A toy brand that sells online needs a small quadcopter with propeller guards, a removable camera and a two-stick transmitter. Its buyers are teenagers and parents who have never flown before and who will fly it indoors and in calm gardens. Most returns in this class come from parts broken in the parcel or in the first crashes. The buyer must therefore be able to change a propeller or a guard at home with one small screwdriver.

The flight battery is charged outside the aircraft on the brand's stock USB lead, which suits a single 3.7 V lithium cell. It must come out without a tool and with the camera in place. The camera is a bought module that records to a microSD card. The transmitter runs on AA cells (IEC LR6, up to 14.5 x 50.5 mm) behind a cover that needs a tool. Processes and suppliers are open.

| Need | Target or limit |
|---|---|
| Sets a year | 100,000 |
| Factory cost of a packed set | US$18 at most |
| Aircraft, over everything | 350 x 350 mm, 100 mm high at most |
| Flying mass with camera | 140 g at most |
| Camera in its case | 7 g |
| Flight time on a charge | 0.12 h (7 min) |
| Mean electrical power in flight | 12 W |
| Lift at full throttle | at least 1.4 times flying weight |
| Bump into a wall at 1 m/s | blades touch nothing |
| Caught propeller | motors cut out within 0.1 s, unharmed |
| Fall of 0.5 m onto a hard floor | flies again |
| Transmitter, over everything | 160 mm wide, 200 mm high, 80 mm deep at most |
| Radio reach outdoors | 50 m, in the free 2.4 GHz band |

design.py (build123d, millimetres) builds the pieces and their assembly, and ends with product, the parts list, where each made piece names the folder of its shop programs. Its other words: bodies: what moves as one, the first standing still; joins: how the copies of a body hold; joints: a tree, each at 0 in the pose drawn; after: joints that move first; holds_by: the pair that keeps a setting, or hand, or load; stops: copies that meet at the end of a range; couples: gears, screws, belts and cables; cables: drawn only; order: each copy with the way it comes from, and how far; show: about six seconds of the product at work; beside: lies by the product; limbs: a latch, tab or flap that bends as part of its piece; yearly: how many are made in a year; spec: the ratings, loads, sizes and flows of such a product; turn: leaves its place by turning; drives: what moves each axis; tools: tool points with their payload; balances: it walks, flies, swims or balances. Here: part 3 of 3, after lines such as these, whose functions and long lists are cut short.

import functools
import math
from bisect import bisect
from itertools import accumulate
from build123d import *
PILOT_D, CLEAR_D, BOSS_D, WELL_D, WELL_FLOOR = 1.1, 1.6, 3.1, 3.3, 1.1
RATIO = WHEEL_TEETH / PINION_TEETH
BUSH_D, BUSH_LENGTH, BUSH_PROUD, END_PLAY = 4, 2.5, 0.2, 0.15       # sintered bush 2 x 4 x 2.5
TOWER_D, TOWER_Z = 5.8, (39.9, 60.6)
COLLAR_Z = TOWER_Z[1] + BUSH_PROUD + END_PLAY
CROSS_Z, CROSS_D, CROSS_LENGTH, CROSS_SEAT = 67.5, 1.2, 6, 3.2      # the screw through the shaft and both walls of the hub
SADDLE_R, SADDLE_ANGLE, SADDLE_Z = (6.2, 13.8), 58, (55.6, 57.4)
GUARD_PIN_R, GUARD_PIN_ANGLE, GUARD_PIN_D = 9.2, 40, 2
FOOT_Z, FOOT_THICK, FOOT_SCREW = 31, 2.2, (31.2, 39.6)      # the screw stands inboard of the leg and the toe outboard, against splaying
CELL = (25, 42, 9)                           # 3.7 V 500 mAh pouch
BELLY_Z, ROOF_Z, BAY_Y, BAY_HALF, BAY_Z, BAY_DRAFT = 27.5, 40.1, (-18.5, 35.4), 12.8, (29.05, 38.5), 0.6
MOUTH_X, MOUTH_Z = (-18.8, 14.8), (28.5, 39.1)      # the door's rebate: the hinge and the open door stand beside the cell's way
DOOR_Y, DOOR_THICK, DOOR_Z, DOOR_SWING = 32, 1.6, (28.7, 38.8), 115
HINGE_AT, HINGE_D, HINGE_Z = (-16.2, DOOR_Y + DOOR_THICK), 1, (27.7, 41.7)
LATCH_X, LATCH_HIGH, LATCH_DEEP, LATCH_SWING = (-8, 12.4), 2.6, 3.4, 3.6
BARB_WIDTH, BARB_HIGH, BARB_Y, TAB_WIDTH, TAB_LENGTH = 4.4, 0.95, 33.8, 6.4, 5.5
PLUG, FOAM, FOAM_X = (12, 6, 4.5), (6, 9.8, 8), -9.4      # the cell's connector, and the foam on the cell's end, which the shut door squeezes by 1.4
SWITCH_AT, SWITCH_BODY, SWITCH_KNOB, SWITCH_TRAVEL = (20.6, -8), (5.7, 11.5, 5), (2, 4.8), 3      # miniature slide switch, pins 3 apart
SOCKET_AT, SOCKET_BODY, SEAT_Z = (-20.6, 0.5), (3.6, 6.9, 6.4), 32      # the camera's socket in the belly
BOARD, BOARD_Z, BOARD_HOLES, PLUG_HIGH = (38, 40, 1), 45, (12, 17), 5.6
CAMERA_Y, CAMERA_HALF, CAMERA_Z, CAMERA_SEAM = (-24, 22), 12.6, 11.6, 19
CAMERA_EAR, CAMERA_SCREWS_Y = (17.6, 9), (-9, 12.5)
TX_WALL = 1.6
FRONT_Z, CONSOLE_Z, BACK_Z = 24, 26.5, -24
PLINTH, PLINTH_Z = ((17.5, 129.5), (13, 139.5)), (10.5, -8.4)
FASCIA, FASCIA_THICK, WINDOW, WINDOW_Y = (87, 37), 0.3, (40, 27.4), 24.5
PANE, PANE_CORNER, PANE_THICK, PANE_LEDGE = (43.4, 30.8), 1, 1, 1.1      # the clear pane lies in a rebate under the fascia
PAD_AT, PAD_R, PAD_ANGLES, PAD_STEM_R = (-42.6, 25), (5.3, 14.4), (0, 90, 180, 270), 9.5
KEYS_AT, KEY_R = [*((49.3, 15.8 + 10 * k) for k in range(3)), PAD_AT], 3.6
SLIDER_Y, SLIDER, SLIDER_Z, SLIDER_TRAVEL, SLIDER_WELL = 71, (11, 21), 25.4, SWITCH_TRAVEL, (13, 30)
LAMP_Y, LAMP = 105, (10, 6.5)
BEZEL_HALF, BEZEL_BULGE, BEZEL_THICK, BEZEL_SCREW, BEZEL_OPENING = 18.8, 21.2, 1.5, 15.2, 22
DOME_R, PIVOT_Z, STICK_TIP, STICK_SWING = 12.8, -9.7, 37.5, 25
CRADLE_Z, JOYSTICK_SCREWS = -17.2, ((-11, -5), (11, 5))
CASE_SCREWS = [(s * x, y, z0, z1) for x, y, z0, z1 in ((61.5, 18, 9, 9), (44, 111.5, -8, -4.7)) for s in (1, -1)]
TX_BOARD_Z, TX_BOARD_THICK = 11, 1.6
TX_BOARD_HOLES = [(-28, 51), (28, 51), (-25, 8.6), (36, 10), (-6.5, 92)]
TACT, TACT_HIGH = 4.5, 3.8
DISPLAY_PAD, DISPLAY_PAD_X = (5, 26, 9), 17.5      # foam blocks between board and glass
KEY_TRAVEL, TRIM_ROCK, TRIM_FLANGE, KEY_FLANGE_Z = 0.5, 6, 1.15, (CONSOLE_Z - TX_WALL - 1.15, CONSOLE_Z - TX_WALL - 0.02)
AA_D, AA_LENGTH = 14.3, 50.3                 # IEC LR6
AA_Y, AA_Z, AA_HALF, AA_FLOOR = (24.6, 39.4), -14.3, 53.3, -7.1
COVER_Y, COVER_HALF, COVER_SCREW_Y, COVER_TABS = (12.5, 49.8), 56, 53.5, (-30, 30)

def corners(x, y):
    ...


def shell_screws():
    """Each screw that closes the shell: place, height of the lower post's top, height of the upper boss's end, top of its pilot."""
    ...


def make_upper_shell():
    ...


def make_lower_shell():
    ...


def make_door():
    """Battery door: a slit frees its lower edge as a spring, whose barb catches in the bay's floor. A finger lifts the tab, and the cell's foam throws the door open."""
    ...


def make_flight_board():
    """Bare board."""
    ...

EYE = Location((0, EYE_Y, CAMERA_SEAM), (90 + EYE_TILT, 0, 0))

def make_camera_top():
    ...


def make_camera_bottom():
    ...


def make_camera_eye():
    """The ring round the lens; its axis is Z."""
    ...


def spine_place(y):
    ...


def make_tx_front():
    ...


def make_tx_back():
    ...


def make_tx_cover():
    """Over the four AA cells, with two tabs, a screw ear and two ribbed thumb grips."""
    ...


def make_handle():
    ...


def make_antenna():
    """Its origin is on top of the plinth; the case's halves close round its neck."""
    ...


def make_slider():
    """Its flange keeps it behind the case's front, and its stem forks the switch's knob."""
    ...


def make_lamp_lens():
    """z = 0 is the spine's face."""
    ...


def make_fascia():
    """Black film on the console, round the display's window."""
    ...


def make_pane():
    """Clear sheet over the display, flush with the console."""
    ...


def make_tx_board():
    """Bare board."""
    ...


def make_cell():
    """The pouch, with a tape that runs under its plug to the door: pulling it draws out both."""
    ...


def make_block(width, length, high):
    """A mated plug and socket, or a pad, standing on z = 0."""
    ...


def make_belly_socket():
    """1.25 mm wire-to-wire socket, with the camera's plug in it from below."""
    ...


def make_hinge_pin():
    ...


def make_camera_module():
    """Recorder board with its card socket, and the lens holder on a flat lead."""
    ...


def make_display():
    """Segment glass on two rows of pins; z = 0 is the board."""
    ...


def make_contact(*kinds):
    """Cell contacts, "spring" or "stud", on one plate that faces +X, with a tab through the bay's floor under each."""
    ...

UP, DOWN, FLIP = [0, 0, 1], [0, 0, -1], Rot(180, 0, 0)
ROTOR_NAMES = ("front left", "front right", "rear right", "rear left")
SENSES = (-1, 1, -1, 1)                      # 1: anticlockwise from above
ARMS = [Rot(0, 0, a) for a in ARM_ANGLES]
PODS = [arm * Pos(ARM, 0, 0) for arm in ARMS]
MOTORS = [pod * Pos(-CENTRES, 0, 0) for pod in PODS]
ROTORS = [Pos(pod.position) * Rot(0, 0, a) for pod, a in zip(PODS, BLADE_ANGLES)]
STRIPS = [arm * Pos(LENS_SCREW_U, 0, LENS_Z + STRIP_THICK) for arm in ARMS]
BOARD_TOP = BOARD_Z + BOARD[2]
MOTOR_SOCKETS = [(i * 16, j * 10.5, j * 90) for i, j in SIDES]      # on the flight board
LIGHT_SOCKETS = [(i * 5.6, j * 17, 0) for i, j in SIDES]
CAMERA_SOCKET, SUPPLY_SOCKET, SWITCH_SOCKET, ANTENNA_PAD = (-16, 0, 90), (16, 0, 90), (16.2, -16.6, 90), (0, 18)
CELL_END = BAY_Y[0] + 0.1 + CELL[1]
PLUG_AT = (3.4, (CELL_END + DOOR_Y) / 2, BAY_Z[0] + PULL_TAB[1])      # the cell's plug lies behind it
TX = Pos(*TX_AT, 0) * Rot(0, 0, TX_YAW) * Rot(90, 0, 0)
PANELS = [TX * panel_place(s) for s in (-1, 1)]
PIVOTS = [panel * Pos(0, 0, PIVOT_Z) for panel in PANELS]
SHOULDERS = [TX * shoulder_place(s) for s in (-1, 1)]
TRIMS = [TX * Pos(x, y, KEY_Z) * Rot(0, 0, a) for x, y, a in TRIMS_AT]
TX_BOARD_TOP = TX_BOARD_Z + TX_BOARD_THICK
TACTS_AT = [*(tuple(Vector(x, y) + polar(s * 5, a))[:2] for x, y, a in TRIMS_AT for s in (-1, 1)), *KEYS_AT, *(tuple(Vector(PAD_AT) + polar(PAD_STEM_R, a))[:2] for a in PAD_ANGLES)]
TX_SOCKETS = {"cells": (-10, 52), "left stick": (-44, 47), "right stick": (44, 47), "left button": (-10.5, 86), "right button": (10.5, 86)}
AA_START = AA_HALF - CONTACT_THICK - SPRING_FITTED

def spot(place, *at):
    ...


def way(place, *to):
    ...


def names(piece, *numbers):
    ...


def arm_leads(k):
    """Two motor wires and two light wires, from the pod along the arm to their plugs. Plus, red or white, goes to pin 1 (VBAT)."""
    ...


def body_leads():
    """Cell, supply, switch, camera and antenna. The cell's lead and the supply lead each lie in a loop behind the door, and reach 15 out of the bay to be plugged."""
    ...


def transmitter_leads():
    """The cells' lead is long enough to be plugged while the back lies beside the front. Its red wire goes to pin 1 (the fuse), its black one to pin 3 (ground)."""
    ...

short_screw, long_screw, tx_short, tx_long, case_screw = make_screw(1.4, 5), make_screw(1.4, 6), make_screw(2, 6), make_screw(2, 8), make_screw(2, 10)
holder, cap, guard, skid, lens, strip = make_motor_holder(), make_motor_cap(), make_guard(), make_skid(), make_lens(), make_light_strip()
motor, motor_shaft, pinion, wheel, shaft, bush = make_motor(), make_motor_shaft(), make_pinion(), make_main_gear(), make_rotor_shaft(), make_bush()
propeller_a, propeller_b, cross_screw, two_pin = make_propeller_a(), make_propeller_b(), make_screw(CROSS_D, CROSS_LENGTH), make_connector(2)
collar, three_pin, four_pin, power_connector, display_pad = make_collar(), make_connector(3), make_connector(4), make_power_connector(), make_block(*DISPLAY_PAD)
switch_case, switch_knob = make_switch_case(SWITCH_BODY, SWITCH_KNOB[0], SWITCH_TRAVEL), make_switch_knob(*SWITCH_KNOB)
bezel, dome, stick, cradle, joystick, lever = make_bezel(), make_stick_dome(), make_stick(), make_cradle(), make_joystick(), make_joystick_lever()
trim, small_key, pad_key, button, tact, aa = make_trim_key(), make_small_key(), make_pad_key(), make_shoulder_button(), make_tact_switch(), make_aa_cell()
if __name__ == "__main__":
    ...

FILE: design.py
    assembly = Compound(children=[
        Location() * make_lower_shell(),  # Lower shell-1
        Location() * make_upper_shell(),  # Upper shell-1
        *[Pos(*at, z - WELL_FLOOR) * FLIP * long_screw for at, z, _, _ in shell_screws()[:8]],  # Pod screw
        *[Pos(*at, z - WELL_FLOOR) * FLIP * short_screw for at, z, _, _ in shell_screws()[8:]],  # Shell screw
        *[pod * holder for pod in PODS],  # Motor holder
        *[pod * Pos(0, 0, z) * bush for pod in PODS for z in (TOWER_Z[0] - BUSH_PROUD, TOWER_Z[1] + BUSH_PROUD - BUSH_LENGTH)],  # Bush
        *[place * motor for place in MOTORS],  # Motor
        *[place * motor_shaft for place in MOTORS],  # Motor shaft
        *[place * pinion for place in MOTORS],  # Pinion
        *[pod * wheel for pod in PODS],  # Main gear
        *[place * shaft for place in ROTORS],  # Rotor shaft
        *[pod * Pos(0, 0, COLLAR_Z) * collar for pod in PODS],  # Shaft collar
        *[place * propeller_a for place in ROTORS[::2]],  # Propeller A
        *[place * propeller_b for place in ROTORS[1::2]],  # Propeller B
        *[place * Pos(0, -CROSS_SEAT, CROSS_Z) * Rot(90, 0, 0) * cross_screw for place in ROTORS],  # Propeller screw
        *[pod * cap for pod in PODS],  # Motor cap
        *[pod * guard for pod in PODS],  # Guard
        *[pod * Pos(GUARD_PIN_R, 0, SADDLE_Z[1] + 0.3) * long_screw for pod in PODS],  # Guard screw
        *[Rot(0, 0, a) * skid for a in (0, 180)],  # Skid
        *[Pos(*at, FOOT_Z - FOOT_THICK) * FLIP * long_screw for at in corners(*FOOT_SCREW)],  # Skid screw
        *[arm * lens for arm in ARMS[:2]],  # Front lens
        *[arm * lens for arm in ARMS[2:]],  # Rear lens
        *[place * FLIP * strip for place in STRIPS],  # Light strip
        *[place * short_screw for place in STRIPS],  # Light screw
        Pos(0, 0, BOARD_Z) * make_flight_board(),  # Flight board-1
        *[Pos(x, y, BOARD_TOP) * Rot(0, 0, a) * two_pin for x, y, a in LIGHT_SOCKETS],  # Arm connector
        *[Pos(x, y, BOARD_TOP) * Rot(0, 0, a) * power_connector for x, y, a in [*MOTOR_SOCKETS, SUPPLY_SOCKET]],  # Power connector
        Pos(*SWITCH_SOCKET[:2], BOARD_TOP) * Rot(0, 0, SWITCH_SOCKET[2]) * two_pin,  # Switch connector-1
        Pos(*CAMERA_SOCKET[:2], BOARD_TOP) * Rot(0, 0, CAMERA_SOCKET[2]) * three_pin,  # Camera connector-1
        *[Pos(*at, BOARD_TOP) * short_screw for at in corners(*BOARD_HOLES)],  # Board screw
        Pos(*SWITCH_AT, SEAT_Z) * FLIP * switch_case,  # Power switch-1
        Pos(*SWITCH_AT, SEAT_Z) * FLIP * Pos(0, SWITCH_TRAVEL / 2, 0) * switch_knob,  # Power switch knob-1
        Pos(*SOCKET_AT, SEAT_Z) * make_belly_socket(),  # Belly socket-1
        Pos(0, CELL_END - CELL[1] / 2, BAY_Z[0]) * make_cell(),  # Flight cell-1
        Pos(FOAM_X, CELL_END + FOAM[1] / 2, BAY_Z[0] + 0.5) * make_block(*FOAM),  # Cell pad-1
        Pos(*PLUG_AT) * make_block(*PLUG),  # Cell plug-1
        Location() * make_door(),  # Battery door-1
        Pos(*HINGE_AT, HINGE_Z[0]) * make_hinge_pin(),  # Hinge pin-1
        Location() * make_camera_top(),  # Camera top-1
        Location() * make_camera_bottom(),  # Camera bottom-1
        Location() * make_camera_module(),  # Camera module-1
        EYE * make_camera_eye(),  # Camera eye-1
        *[Pos(0, y, CAMERA_SEAM - WELL_FLOOR) * FLIP * short_screw for y in CAMERA_SCREWS_Y],  # Camera screw
        *[Pos(s * CAMERA_EAR[0], CAMERA_EAR[1], BELLY_Z - WELL_FLOOR) * FLIP * short_screw for s in (1, -1)],  # Camera mount screw
        TX * make_tx_front(),  # Transmitter front-1
        TX * make_tx_back(),  # Transmitter back-1
        *[TX * Pos(x, y, z - TX_WALL) * FLIP * case_screw for x, y, z, _ in CASE_SCREWS],  # Case screw
        TX * make_handle(),  # Handle-1
        TX * Pos(0, PLINTH[1][1], 0) * Rot(-90, 0, 0) * make_antenna(),  # Antenna stub-1
        *[panel * bezel for panel in PANELS],  # Bezel
        *[panel * Pos(*at, 1) * tx_long for panel in PANELS for at in corners(BEZEL_SCREW, BEZEL_SCREW)],  # Bezel screw
        *[panel * cradle for panel in PANELS],  # Stick cradle
        PIVOTS[0] * joystick,  # Throttle joystick-1
        PIVOTS[0] * lever,  # Throttle lever-1
        PIVOTS[1] * joystick,  # Joystick-1
        PIVOTS[1] * lever,  # Joystick lever-1
        *[panel * Pos(*at, CRADLE_Z + 1.2) * tx_short for panel in PANELS for at in JOYSTICK_SCREWS],  # Joystick screw
        *[pivot * dome for pivot in PIVOTS],  # Stick dome
        *[pivot * stick for pivot in PIVOTS],  # Stick
        TX * Pos(0, 0, TX_BOARD_Z) * make_tx_board(),  # Transmitter board-1
        *[TX * Pos(*at, TX_BOARD_Z) * FLIP * tx_short for at in TX_BOARD_HOLES],  # Transmitter board screw
        *[TX * Pos(*at, TX_BOARD_TOP) * tact for at in TACTS_AT],  # Key switch
        *[place * Pos(0, 0, 9.34 - TACT_HIGH) * tact for place in SHOULDERS],  # Shoulder switch
        TX * Pos(0, WINDOW_Y, TX_BOARD_TOP) * make_display(),  # Display-1
        *[TX * Pos(s * DISPLAY_PAD_X, WINDOW_Y, TX_BOARD_TOP) * display_pad for s in (-1, 1)],  # Display pad
        TX * Pos(0, WINDOW_Y, CONSOLE_Z - PANE_THICK) * make_pane(),  # Display pane-1
        TX * Pos(*TX_SOCKETS["cells"], TX_BOARD_Z) * FLIP * three_pin,  # Cell connector-1
        *[TX * Pos(*TX_SOCKETS[f"{side} stick"], TX_BOARD_Z) * FLIP * four_pin for side in ("left", "right")],  # Stick connector
        *[TX * Pos(*TX_SOCKETS[f"{side} button"], TX_BOARD_Z) * FLIP * two_pin for side in ("left", "right")],  # Button connector
        TX * Pos(0, SLIDER_Y + SLIDER_TRAVEL / 2, TX_BOARD_TOP + SWITCH_BODY[2]) * switch_case,  # Transmitter switch-1
        TX * Pos(0, SLIDER_Y, TX_BOARD_TOP + SWITCH_BODY[2]) * switch_knob,  # Transmitter switch knob-1
        TX * Pos(0, SLIDER_Y, 0) * make_slider(),  # Power slider-1
        *[place * trim for place in TRIMS],  # Trim key
        *[TX * Pos(*at, 0) * small_key for at in KEYS_AT],  # Small key
        *[TX * Pos(*PAD_AT, 0) * Rot(0, 0, a) * pad_key for a in PAD_ANGLES],  # Pad key
        *[place * button for place in SHOULDERS],  # Shoulder button
        TX * spine_place(LAMP_Y) * make_lamp_lens(),  # Indicator lens-1
        TX * Pos(0, 0, CONSOLE_Z) * make_fascia(),  # Fascia-1
        TX * Pos(-AA_HALF, AA_Y[0], 0) * make_contact("spring"),  # Minus contact-1
        TX * Pos(-AA_HALF, AA_Y[1], 0) * make_contact("stud"),  # Plus contact-1
        TX * Pos(AA_HALF, AA_Y[1], 0) * Rot(0, 0, 180) * make_contact("spring", "stud"),  # Bridge contact-1
        *[TX * Pos(s * (k * AA_LENGTH - AA_START), y, AA_Z) * Rot(0, 90 * s, 0) * aa for s, y in zip((1, -1), AA_Y) for k in (0, 1)],  # AA cell
        TX * make_tx_cover(),  # Cell cover-1
        TX * Pos(0, COVER_SCREW_Y, BACK_Z) * FLIP * tx_short,  # Cover screw-1
    ])


# ================================================================ product
WHITE, CHROME = "#f1f1f4 plastic", "chrome"
FOUR, BOTH = (1, 2, 3, 4), (1, 2)
PROPELLERS = ["Propeller A-1", "Propeller B-1", "Propeller A-2", "Propeller B-2"]
FRONT, BACK = way(TX, 0, 0, 1), way(TX, 0, 0, -1)
MOTOR_NAME = "coreless DC motor 7 x 20, 3.7 V 5 W, 55000 rpm, stall 3 mN m, 1 mm shaft with knurled end"
THROTTLE_NAME = "joystick module, two 10k potentiometers, one axis sprung to centre and one held by friction, knurled 3 mm shaft, with lead and plug"
JOYSTICK_NAME = "joystick module, two 10k potentiometers, both axes sprung to centre, knurled 3 mm shaft, with lead and plug"
TX_SWITCH_NAME = "slide switch 11.5 x 5.7 x 5, 50 V 0.5 A"
SWITCH_NAME = f"{TX_SWITCH_NAME}, with lead and plug"
FLIGHT_CONNECTORS = [*names("Arm connector", *FOUR), *names("Power connector", *FOUR, 5), "Switch connector-1", "Camera connector-1"]
TX_CONNECTORS = ["Cell connector-1", *names("Stick connector", *BOTH), *names("Button connector", *BOTH)]
JOYSTICKS = [("Throttle joystick-1", "Throttle lever-1"), ("Joystick-1", "Joystick lever-1")]
TACT_NAME = "soft-feel key switch with silicone dome 4.5 x 4.5 x 3.8, 0.5 travel, 12 V 50 mA"
# Keys that are pushed straight in: copy, the switch under it, place and direction.
PUSH_KEYS = [*((key, f"Key switch-{k}", spot(TX, *TACTS_AT[k - 1], CONSOLE_Z), BACK) for k, key in enumerate((f"{kind} key-{n}" for kind in ("Small", "Pad") for n in FOUR), 9)),
             *((f"Shoulder button-{k}", f"Shoulder switch-{k}", spot(place, 0, 0, 13), way(place, 0, 0, -1)) for k, place in zip(BOTH, SHOULDERS))]


def moulded(folder, material="ABS", finish=WHITE):
    return {"folder": folder, "material": material, "finish": finish}


def bought(name, material, finish, grams):
    return {"bought": name, "material": material, "finish": finish, "grams": grams}


def put(copies, source, travel=30):
    return {"put": [copies] if isinstance(copies, str) else copies, "from": source, "travel": travel}


def drive_steps(k):
    return {"group": f"drive {k}", "steps": [
        {"put": [f"Motor holder-{k}"]}, put(f"Bush-{2 * k - 1}", DOWN, 10), put(f"Bush-{2 * k}", UP, 10),
        {"group": f"spindle {k}", "steps": [{"put": [f"Rotor shaft-{k}"]}, put(f"Main gear-{k}", UP, 42)]}, put(f"@spindle {k}", DOWN, 40), put(f"Shaft collar-{k}", UP, 16),
        {"group": f"motor {k}", "steps": [{"put": [f"Motor-{k}", f"Motor shaft-{k}"]}, put(f"Pinion-{k}", DOWN, 8)]}, put(f"@motor {k}", UP, 42)]}


def stick_steps(k):
    out = way(PANELS[k - 1], 0, 0, 1)
    return [{"group": f"gimbal {k}", "steps": [{"put": [f"Stick cradle-{k}"]}, put(list(JOYSTICKS[k - 1]), out), put(names("Joystick screw", 2 * k - 1, 2 * k), out), put(f"Stick dome-{k}", out)]},
            put(f"@gimbal {k}", way(PANELS[k - 1], 0, 0, -1), 45), put(f"Bezel-{k}", out), put(names("Bezel screw", *range(4 * k - 3, 4 * k + 1)), out)]


AIRCRAFT_STEPS = [
    {"put": ["Lower shell-1"]}, put(["Power switch-1", "Power switch knob-1"], UP), put("Belly socket-1", UP),
    put(names("Front lens", *BOTH) + names("Rear lens", *BOTH), UP), put(names("Light strip", *FOUR), UP), put(names("Light screw", *FOUR), UP),
    *(step for k in FOUR for step in (drive_steps(k), put(f"@drive {k}", UP, 45))),
    {"group": "flight board", "steps": [{"put": ["Flight board-1"]}, put(FLIGHT_CONNECTORS, UP, 10)]},
    put("@flight board", UP), put(names("Board screw", *FOUR), UP),
    put(names("Motor cap", *FOUR), UP), put("Upper shell-1", UP, 40), put(names("Pod screw", *range(1, 9)) + names("Shell screw", *range(1, 7)), DOWN, 35),
    put(names("Guard", *FOUR), UP), put(names("Guard screw", *FOUR), UP, 35),
    put(PROPELLERS, UP), *(put(f"Propeller screw-{k}", way(ROTORS[k - 1], 0, -1, 0), 8) for k in FOUR),
    put(names("Skid", *BOTH), DOWN, 15), put(names("Skid screw", *FOUR), DOWN, 40),
    {"group": "camera", "steps": [{"put": ["Camera module-1"]}, put("Camera eye-1", way(EYE, 0, 0, 1), 10), put("Camera top-1", UP, 15), put("Camera bottom-1", DOWN, 15), put(names("Camera screw", *BOTH), DOWN, 15)]},
    put("@camera", DOWN, 35), put(names("Camera mount screw", *BOTH), DOWN, 35),
    {"group": "cell", "steps": [{"put": ["Flight cell-1"]}, put("Cell pad-1", [0, 1, 0], 15), put("Cell plug-1", UP, 12)]}, put("@cell", [0, 1, 0], 70),
    put("Battery door-1", [0, 1, 0], 20), put("Hinge pin-1", DOWN, 20)]

TRANSMITTER_STEPS = [
    {"put": ["Transmitter front-1"]}, put(["Indicator lens-1", "Power slider-1"], BACK, 45), put([*names("Trim key", *FOUR), *names("Small key", *FOUR), *names("Pad key", *FOUR)], BACK, 40),
    *stick_steps(1), *stick_steps(2),
    {"group": "transmitter board", "steps": [{"put": ["Transmitter board-1"]}, put([*names("Key switch", *range(1, 17)), *names("Display pad", *BOTH)], FRONT, 15), put("Display-1", FRONT, 15),
                                             put(["Transmitter switch-1", "Transmitter switch knob-1"], FRONT, 15), put(TX_CONNECTORS, BACK, 10)]},
    put("@transmitter board", BACK, 45), put(names("Transmitter board screw", *range(1, 6)), BACK),
    put(names("Shoulder switch", *BOTH), BACK, 15), put([*names("Shoulder button", *BOTH), "Antenna stub-1"], BACK, 20), put("Handle-1", BACK, 35),
    {"group": "transmitter back", "steps": [{"put": ["Transmitter back-1"]}, put(["Minus contact-1", "Plus contact-1", "Bridge contact-1"], BACK)]},
    put("@transmitter back", BACK, 50), put(names("Case screw", *FOUR), BACK, 45),
    *(put(f"AA cell-{k}", BACK) for k in FOUR),
    {**put("Cell cover-1", way(TX, 0, 0.9, -0.42), 20), "turn": {"at": spot(TX, 0, COVER_Y[0], BACK_Z), "axis": way(TX, -1, 0, 0), "angle": 20}}, put("Cover screw-1", BACK, 15),
    put("Display pane-1", FRONT, 15), put("Fascia-1", FRONT, 15), *(put(f"Stick-{k}", way(PANELS[k - 1], 0, 0, 1), 15) for k in BOTH)]


def spin(turns):
    return {f"{name} rotor": 360 * turns for name in ROTOR_NAMES}


product = {
    "name": "Toy quadcopter with guards, camera and transmitter",
    "yearly": 100000,
    "pieces": {
        "Lower shell": moulded("lower_shell", "PP"), "Upper shell": moulded("upper_shell", "PP"), "Battery door": moulded("door"),
        "Motor holder": moulded("motor_holder", "PA6"), "Motor cap": moulded("motor_cap", "PP"),
        "Pinion": moulded("pinion", "PA6", "#e8e2cc plastic"), "Main gear": moulded("main_gear", "acetal (POM)"),
        "Rotor shaft": {"folder": "rotor_shaft", "material": "stainless steel 304", "finish": "stainless steel"},
        "Propeller A": moulded("propeller_a", "PP", "#e9e8f0 plastic"), "Propeller B": moulded("propeller_b", "PP", "#e9e8f0 plastic"),
        "Guard": moulded("guard", "PP"), "Skid": moulded("skid", "PP"),
        "Front lens": moulded("lens", "PC", "#f08a3c plastic"), "Rear lens": moulded("lens", "PC", "#3fae94 plastic"),      # these and the indicator lens are tinted, not opaque
        "Light strip": {"folder": "light_strip", "material": "FR4", "finish": "green plastic"},
        "Flight board": {"folder": "flight_board", "material": "FR4", "finish": "green plastic"},
        "Camera top": moulded("camera_top", "PP"), "Camera bottom": moulded("camera_bottom", "PP"), "Camera eye": moulded("camera_eye"),
        "Motor": bought(MOTOR_NAME, "steel", "#26262a paint", 3.3), "Motor shaft": bought(MOTOR_NAME, "steel", "steel", 0.12),
        "Bush": bought("oil-filled sintered bronze bush 2 x 4 x 2.5", "bronze", "bronze", 0.15),
        "Shaft collar": bought("push-on nylon collar for a 2 mm shaft, 5.5 x 1.5", "PA6", WHITE, 0.035),
        # Each connector is a socket and a plug that pulls out of it, drawn mated as one piece
        **{name: bought("1.25 mm connector, 2 pins, 1 A, header and plug", "PA6", "#e8e2cc plastic", 0.08) for name in ("Arm connector", "Switch connector", "Button connector")},
        **{name: bought("1.25 mm connector, 3 pins, 1 A, header and plug", "PA6", "#e8e2cc plastic", 0.1) for name in ("Camera connector", "Cell connector")},
        "Stick connector": bought("1.25 mm connector, 4 pins, 1 A, header and plug", "PA6", "#e8e2cc plastic", 0.12),
        "Power connector": bought("2.0 mm power connector, two round 1 mm pins, 9 A lasting and 15 A for 10 s, header and plug", "PA6", "#e8e2cc plastic", 0.25),
        "Belly socket": bought("1.25 mm wire-to-wire connector, 3 pins, socket and plug", "PA6", "#e8e2cc plastic", 0.2),
        "Cell plug": bought("2.0 mm battery connector, two round 1 mm pins, 9 A lasting and 15 A for 10 s, plug and socket", "PA6", "#e8e2cc plastic", 0.4),
        "Power switch": bought(SWITCH_NAME, "steel", "steel", 0.5), "Power switch knob": bought(SWITCH_NAME, "PA6", "black plastic", 0.1),
        "Flight cell": bought("lithium polymer cell 3.7 V 500 mAh 25C with protection board that cuts off at 2.8 V, thermistor and pull tape", "aluminium", "aluminium", 15),
        "Cell pad": bought("self-adhesive foam pad 6 x 8 x 9.8", "foam", "black rubber", 0.05),
        "Hinge pin": bought("knurled steel pin 1 x 14", "steel", "steel", 0.09),
        "Camera module": bought("camera module 3.7 V 0.5 W with lens and microSD socket", "FR4", "black plastic", 3),
        **{name: {"bought": "TAPPING 1.4x6"} for name in ("Pod screw", "Guard screw", "Skid screw")},
        **{name: {"bought": "TAPPING 1.4x5"} for name in ("Shell screw", "Light screw", "Board screw", "Camera screw", "Camera mount screw")},
        "Propeller screw": {"bought": "TAPPING 1.2x6"},
        "Transmitter front": moulded("tx_front"), "Transmitter back": moulded("tx_back"), "Cell cover": moulded("tx_cover"),
        "Handle": moulded("handle"), "Antenna stub": moulded("antenna"), "Bezel": moulded("bezel", finish=CHROME),
        "Stick cradle": moulded("cradle"), "Stick dome": moulded("stick_dome"), "Stick": moulded("stick", finish=CHROME),
        "Power slider": moulded("slider", finish=CHROME), "Trim key": moulded("trim_key", finish=CHROME), "Small key": moulded("small_key"),
        "Pad key": moulded("pad_key"), "Shoulder button": moulded("shoulder_button", finish="black plastic"),
        "Indicator lens": moulded("lamp_lens", "PC", "#b4c79a plastic"), "Fascia": {"folder": "fascia", "material": "PC", "finish": "black plastic"},
        "Display pane": {"folder": "pane", "material": "PC", "finish": "clear"}, "Display pad": bought("self-adhesive foam block 26 x 5 x 9", "foam", "black rubber", 0.1),
        "Transmitter board": {"folder": "tx_board", "material": "FR4", "finish": "green plastic"},
        "Throttle joystick": bought(THROTTLE_NAME, "steel", "#3a3a3e plastic", 5), "Throttle lever": bought(THROTTLE_NAME, "steel", "steel", 2),
        "Joystick": bought(JOYSTICK_NAME, "steel", "#3a3a3e plastic", 5), "Joystick lever": bought(JOYSTICK_NAME, "steel", "steel", 2),
        # Only a key switch's dome is silicone; its base is nylon with solder tabs, and ends the key's travel
        "Key switch": bought(TACT_NAME, "silicone", "black rubber", 0.1), "Shoulder switch": bought(TACT_NAME, "silicone", "black rubber", 0.1),
        "Display": bought("segment LCD 43 x 31 with I2C driver on the glass, 3.3 V", "glass", "#747c68 paint", 9),
        "Transmitter switch": bought(TX_SWITCH_NAME, "steel", "steel", 0.5), "Transmitter switch knob": bought(TX_SWITCH_NAME, "PA6", "black plastic", 0.1),
        "Minus contact": bought("AA spring contact with barbed solder tab, spring 9 free", "steel", "nickel", 0.5), "Plus contact": bought("AA plate contact with barbed solder tab", "steel", "nickel", 0.4),
        "Bridge contact": bought("AA double contact with barbed tabs, spring 9 free and plate", "steel", "nickel", 0.9), "AA cell": {"bought": "CELL AA", "grams": 23},
        "Case screw": {"bought": "TAPPING 2x10"}, "Bezel screw": {"bought": "TAPPING 2x8", "finish": "blackened steel"},
        **{name: {"bought": "TAPPING 2x6"} for name in ("Joystick screw", "Transmitter board screw", "Cover screw")}},
    "bodies": {
        "frame": ["Lower shell-1"],
        **{f"{name} rotor": [PROPELLERS[k - 1], f"Rotor shaft-{k}", f"Main gear-{k}", f"Shaft collar-{k}", f"Propeller screw-{k}"] for k, name in zip(FOUR, ROTOR_NAMES)},
        **{f"{name} motor": [f"Motor shaft-{k}", f"Pinion-{k}"] for k, name in zip(FOUR, ROTOR_NAMES)},
        "door": ["Battery door-1"], "power switch": ["Power switch knob-1"], "power slider": ["Transmitter switch knob-1", "Power slider-1"],
        **{f"{side} stick": [JOYSTICKS[k - 1][1], f"Stick dome-{k}", f"Stick-{k}"] for k, side in zip(BOTH, ("left", "right"))},
        **{key.lower(): [key] for key in [*names("Trim key", *FOUR), *(row[0] for row in PUSH_KEYS)]}},
    # Beside their grip, the bushes are shut in by gear and collar, the motors by their caps, and the shoulder switches by ribs.
    "joins": [
        *([f"{a}-{k}", f"{b}-{k}", "press"] for k in FOUR for a, b in (("Pinion", "Motor shaft"), ("Main gear", "Rotor shaft"), ("Shaft collar", "Rotor shaft"), ("Motor", "Motor holder"), ("Motor cap", "Motor"))),
        *([f"Motor holder-{k}", "Lower shell-1", "press"] for k in FOUR),
        *([f"Bush-{2 * k - j}", f"Motor holder-{k}", "press"] for k in FOUR for j in (0, 1)),
        *([c, "Flight board-1", "solder"] for c in FLIGHT_CONNECTORS),
        ["Hinge pin-1", "Lower shell-1", "press"], ["Camera eye-1", "Camera module-1", "glue"], ["Cell pad-1", "Flight cell-1", "glue"],
        *([f"Stick-{k}", JOYSTICKS[k - 1][1], "press"] for k in BOTH),
        *([c, "Transmitter board-1", "solder"] for c in [*names("Key switch", *range(1, 17)), "Display-1", "Transmitter switch-1", *TX_CONNECTORS]),
        *([c, "Transmitter board-1", "glue"] for c in names("Display pad", *BOTH)),
        *([c, "Transmitter front-1", "glue"] for c in ("Indicator lens-1", "Fascia-1")), *([c, "Transmitter front-1", "press"] for c in names("Shoulder switch", *BOTH)),
        *([f"{c} contact-1", "Transmitter back-1", "press"] for c in ("Minus", "Plus", "Bridge"))],
    "joints": [
        *({"name": f"{name} {part}", "type": "hinge", "on": "frame", "moves": f"{name} {part}", "at": spot(places[k], 0, 0, 50), "axis": [0, 0, SENSES[k]]}
          for k, name in enumerate(ROTOR_NAMES) for part, places in (("rotor", PODS), ("motor", MOTORS))),
        {"name": "door", "type": "hinge", "on": "frame", "moves": "door", "at": [*HINGE_AT, sum(DOOR_Z) / 2], "axis": UP, "range": [0, DOOR_SWING], "after": {"door latch": LATCH_SWING}, "holds_by": ["Battery door-1", "Lower shell-1"]},
        {"name": "power switch", "type": "slide", "on": "frame", "moves": "power switch", "at": [*SWITCH_AT, SEAT_Z], "axis": [0, 1, 0], "range": [0, SWITCH_TRAVEL], "holds_by": ["Power switch knob-1", "Power switch-1"]},
        {"name": "power slider", "type": "slide", "on": "frame", "moves": "power slider", "at": spot(TX, 0, SLIDER_Y, 16), "axis": UP, "range": [0, SLIDER_TRAVEL], "holds_by": ["Transmitter switch knob-1", "Transmitter switch-1"]},
        *({"name": f"{side} stick", "type": "ball", "on": "frame", "moves": f"{side} stick", "at": spot(PIVOTS[k - 1], 0, 0, 0), "axis": way(PIVOTS[k - 1], 0, 0, 1),
           "range": {"tilt": [-STICK_SWING, STICK_SWING], "lean": [-STICK_SWING, STICK_SWING], "turn": [-1, 1]}, "holds_by": list(JOYSTICKS[k - 1][::-1])} for k, side in zip(BOTH, ("left", "right"))),
        *({"name": key.lower(), "type": "slide", "on": "frame", "moves": key.lower(), "at": at, "axis": push, "range": [0, KEY_TRAVEL], "holds_by": [key, switch]} for key, switch, at, push in PUSH_KEYS),
        *({"name": f"trim key-{k}", "type": "hinge", "on": "frame", "moves": f"trim key-{k}", "at": spot(place, 0, 0, TRIM_FLANGE), "axis": way(place, 0, 1, 0), "range": [-TRIM_ROCK, TRIM_ROCK],
           "holds_by": [f"Trim key-{k}", f"Key switch-{2 * k}"]} for k, place in zip(FOUR, TRIMS))],
    "limbs": [{"name": "door latch", "of": "Battery door-1", "box": [[LATCH_X[0], DOOR_Y - 1, BELLY_Z], [MOUTH_X[1], DOOR_Y + LATCH_DEEP + TAB_LENGTH + 1, DOOR_Z[0] + LATCH_HIGH + 0.3]],
               "at": [LATCH_X[0], DOOR_Y + LATCH_DEEP / 2, DOOR_Z[0] + LATCH_HIGH / 2], "axis": [0, -1, 0], "range": [0, LATCH_SWING]}],
    "stops": [{"joint": "door", "at": 0, "between": ["Battery door-1", "Lower shell-1"]},
              *({"joint": "power switch", "at": at, "between": ["Power switch knob-1", "Power switch-1"]} for at in (0, SWITCH_TRAVEL)),
              *({"joint": "power slider", "at": at, "between": ["Transmitter switch knob-1", "Transmitter switch-1"]} for at in (0, SLIDER_TRAVEL)),
              *({"joint": key.lower(), "at": at, "between": [key, other]} for key, switch, _, _ in PUSH_KEYS for at, other in ((0, "Transmitter front-1"), (KEY_TRAVEL, switch)))],
    "couples": [{"follows": f"{name} motor", "drive": f"{name} rotor", "ratio": -RATIO, "between": [f"Pinion-{k}", f"Main gear-{k}"]} for k, name in zip(FOUR, ROTOR_NAMES)],
    # The motor gives 0.8 mN m lasting and 3 mN m stalled, x 7 x 0.9 at the rotor. At full power a rotor turns 5,600 rpm and lifts 47 g on 1.4 A;
    # in hover it turns 4,500 rpm and lifts 30 g with 3.5 mN m.
    "drives": [{"joint": f"{name} rotor", "by": [f"Motor-{k}", f"Motor shaft-{k}"], "rated": 0.005, "peak": 0.0189, "speed": 33600, "brake": False} for k, name in zip(FOUR, ROTOR_NAMES)],
    "tools": [{"on": "Lower shell-1", "at": [0, 0, BELLY_Z], "payload_kg": 0.007}],      # the camera pod
    "balances": True,
    # Aircraft rails: VBAT, 3.7 V from the cell through its plug and the supply lead to J10: 3.5 A in hover, 5.8 A at full power, and 12 A for 20 ms
    #   if all four rotors are blocked at once and the cell sags (cell 12.5 A, plugs 15 A).
    #   VSW, 3.7 V through the power switch on J12, 0.2 A, for the camera and regulator U4. +3V0 from U4, 40 mA, for controller U1, inertial sensor U2, radio U3
    #   and the gates of Q1 to Q5: with the switch off no gate has a supply, its resistor holds it low, and all drives are cut.
    # Motors 1 to 4: 1.4 A each and 4.7 A stalled, switched by Q1 to Q4 (20 A, with flyback diodes D1 to D4), on J1 to J4 (9 A), two 26 AWG wires along each arm.
    #   U1 reads each motor's current at its shunt, R16 to R19. It starts the motors on a ramp, and when one draws over 2.5 A for 20 ms (a blocked rotor)
    #   it cuts all four until the throttle has been closed.
    # Lights 1 to 4: 15 mA each, switched by Q5, on J5 to J8, two wires along each arm. Camera: VSW and a trigger line from J9 through the belly socket, 130 mA.
    # Transmitter rails: 6 V from four AA cells on J1 through fuse F1 (0.2 A), the slide switch and reverse diode D3, 40 mA; +3V3 from U3 for controller U1, radio U2 and the display.
    # Sticks: four wires each to J2 and J3. Shoulder switches: two wires each to J4 and J5. Each radio's antenna is a 31 mm wire with a free end.
    # Every lead is fitted ready-made and ends in a keyed plug.
    "cables": [*(wire for k in range(4) for wire in arm_leads(k)), *body_leads(), *transmitter_leads()],
    "order": [*AIRCRAFT_STEPS, {"group": "transmitter", "steps": TRANSMITTER_STEPS}, put("@transmitter", UP, 20)],
    "beside": ["Transmitter front-1"],
    "show": [{"move": {"power slider": SLIDER_TRAVEL, "power switch": SWITCH_TRAVEL}, "seconds": 0.6}, {"light": True, "seconds": 0.3},
             {"move": {"left stick.tilt": STICK_SWING, **spin(2)}, "seconds": 1.5},
             {"move": {"right stick.lean": STICK_SWING, **spin(7)}, "seconds": 1.8, "steady": True},
             {"move": {"left stick.tilt": 0, "right stick.lean": 0, **spin(12)}, "seconds": 1.8, "steady": True}],
    "spec": {"grams": 400, "volts": 3.7, "watts": 12, "run_hours": 0.12},
}
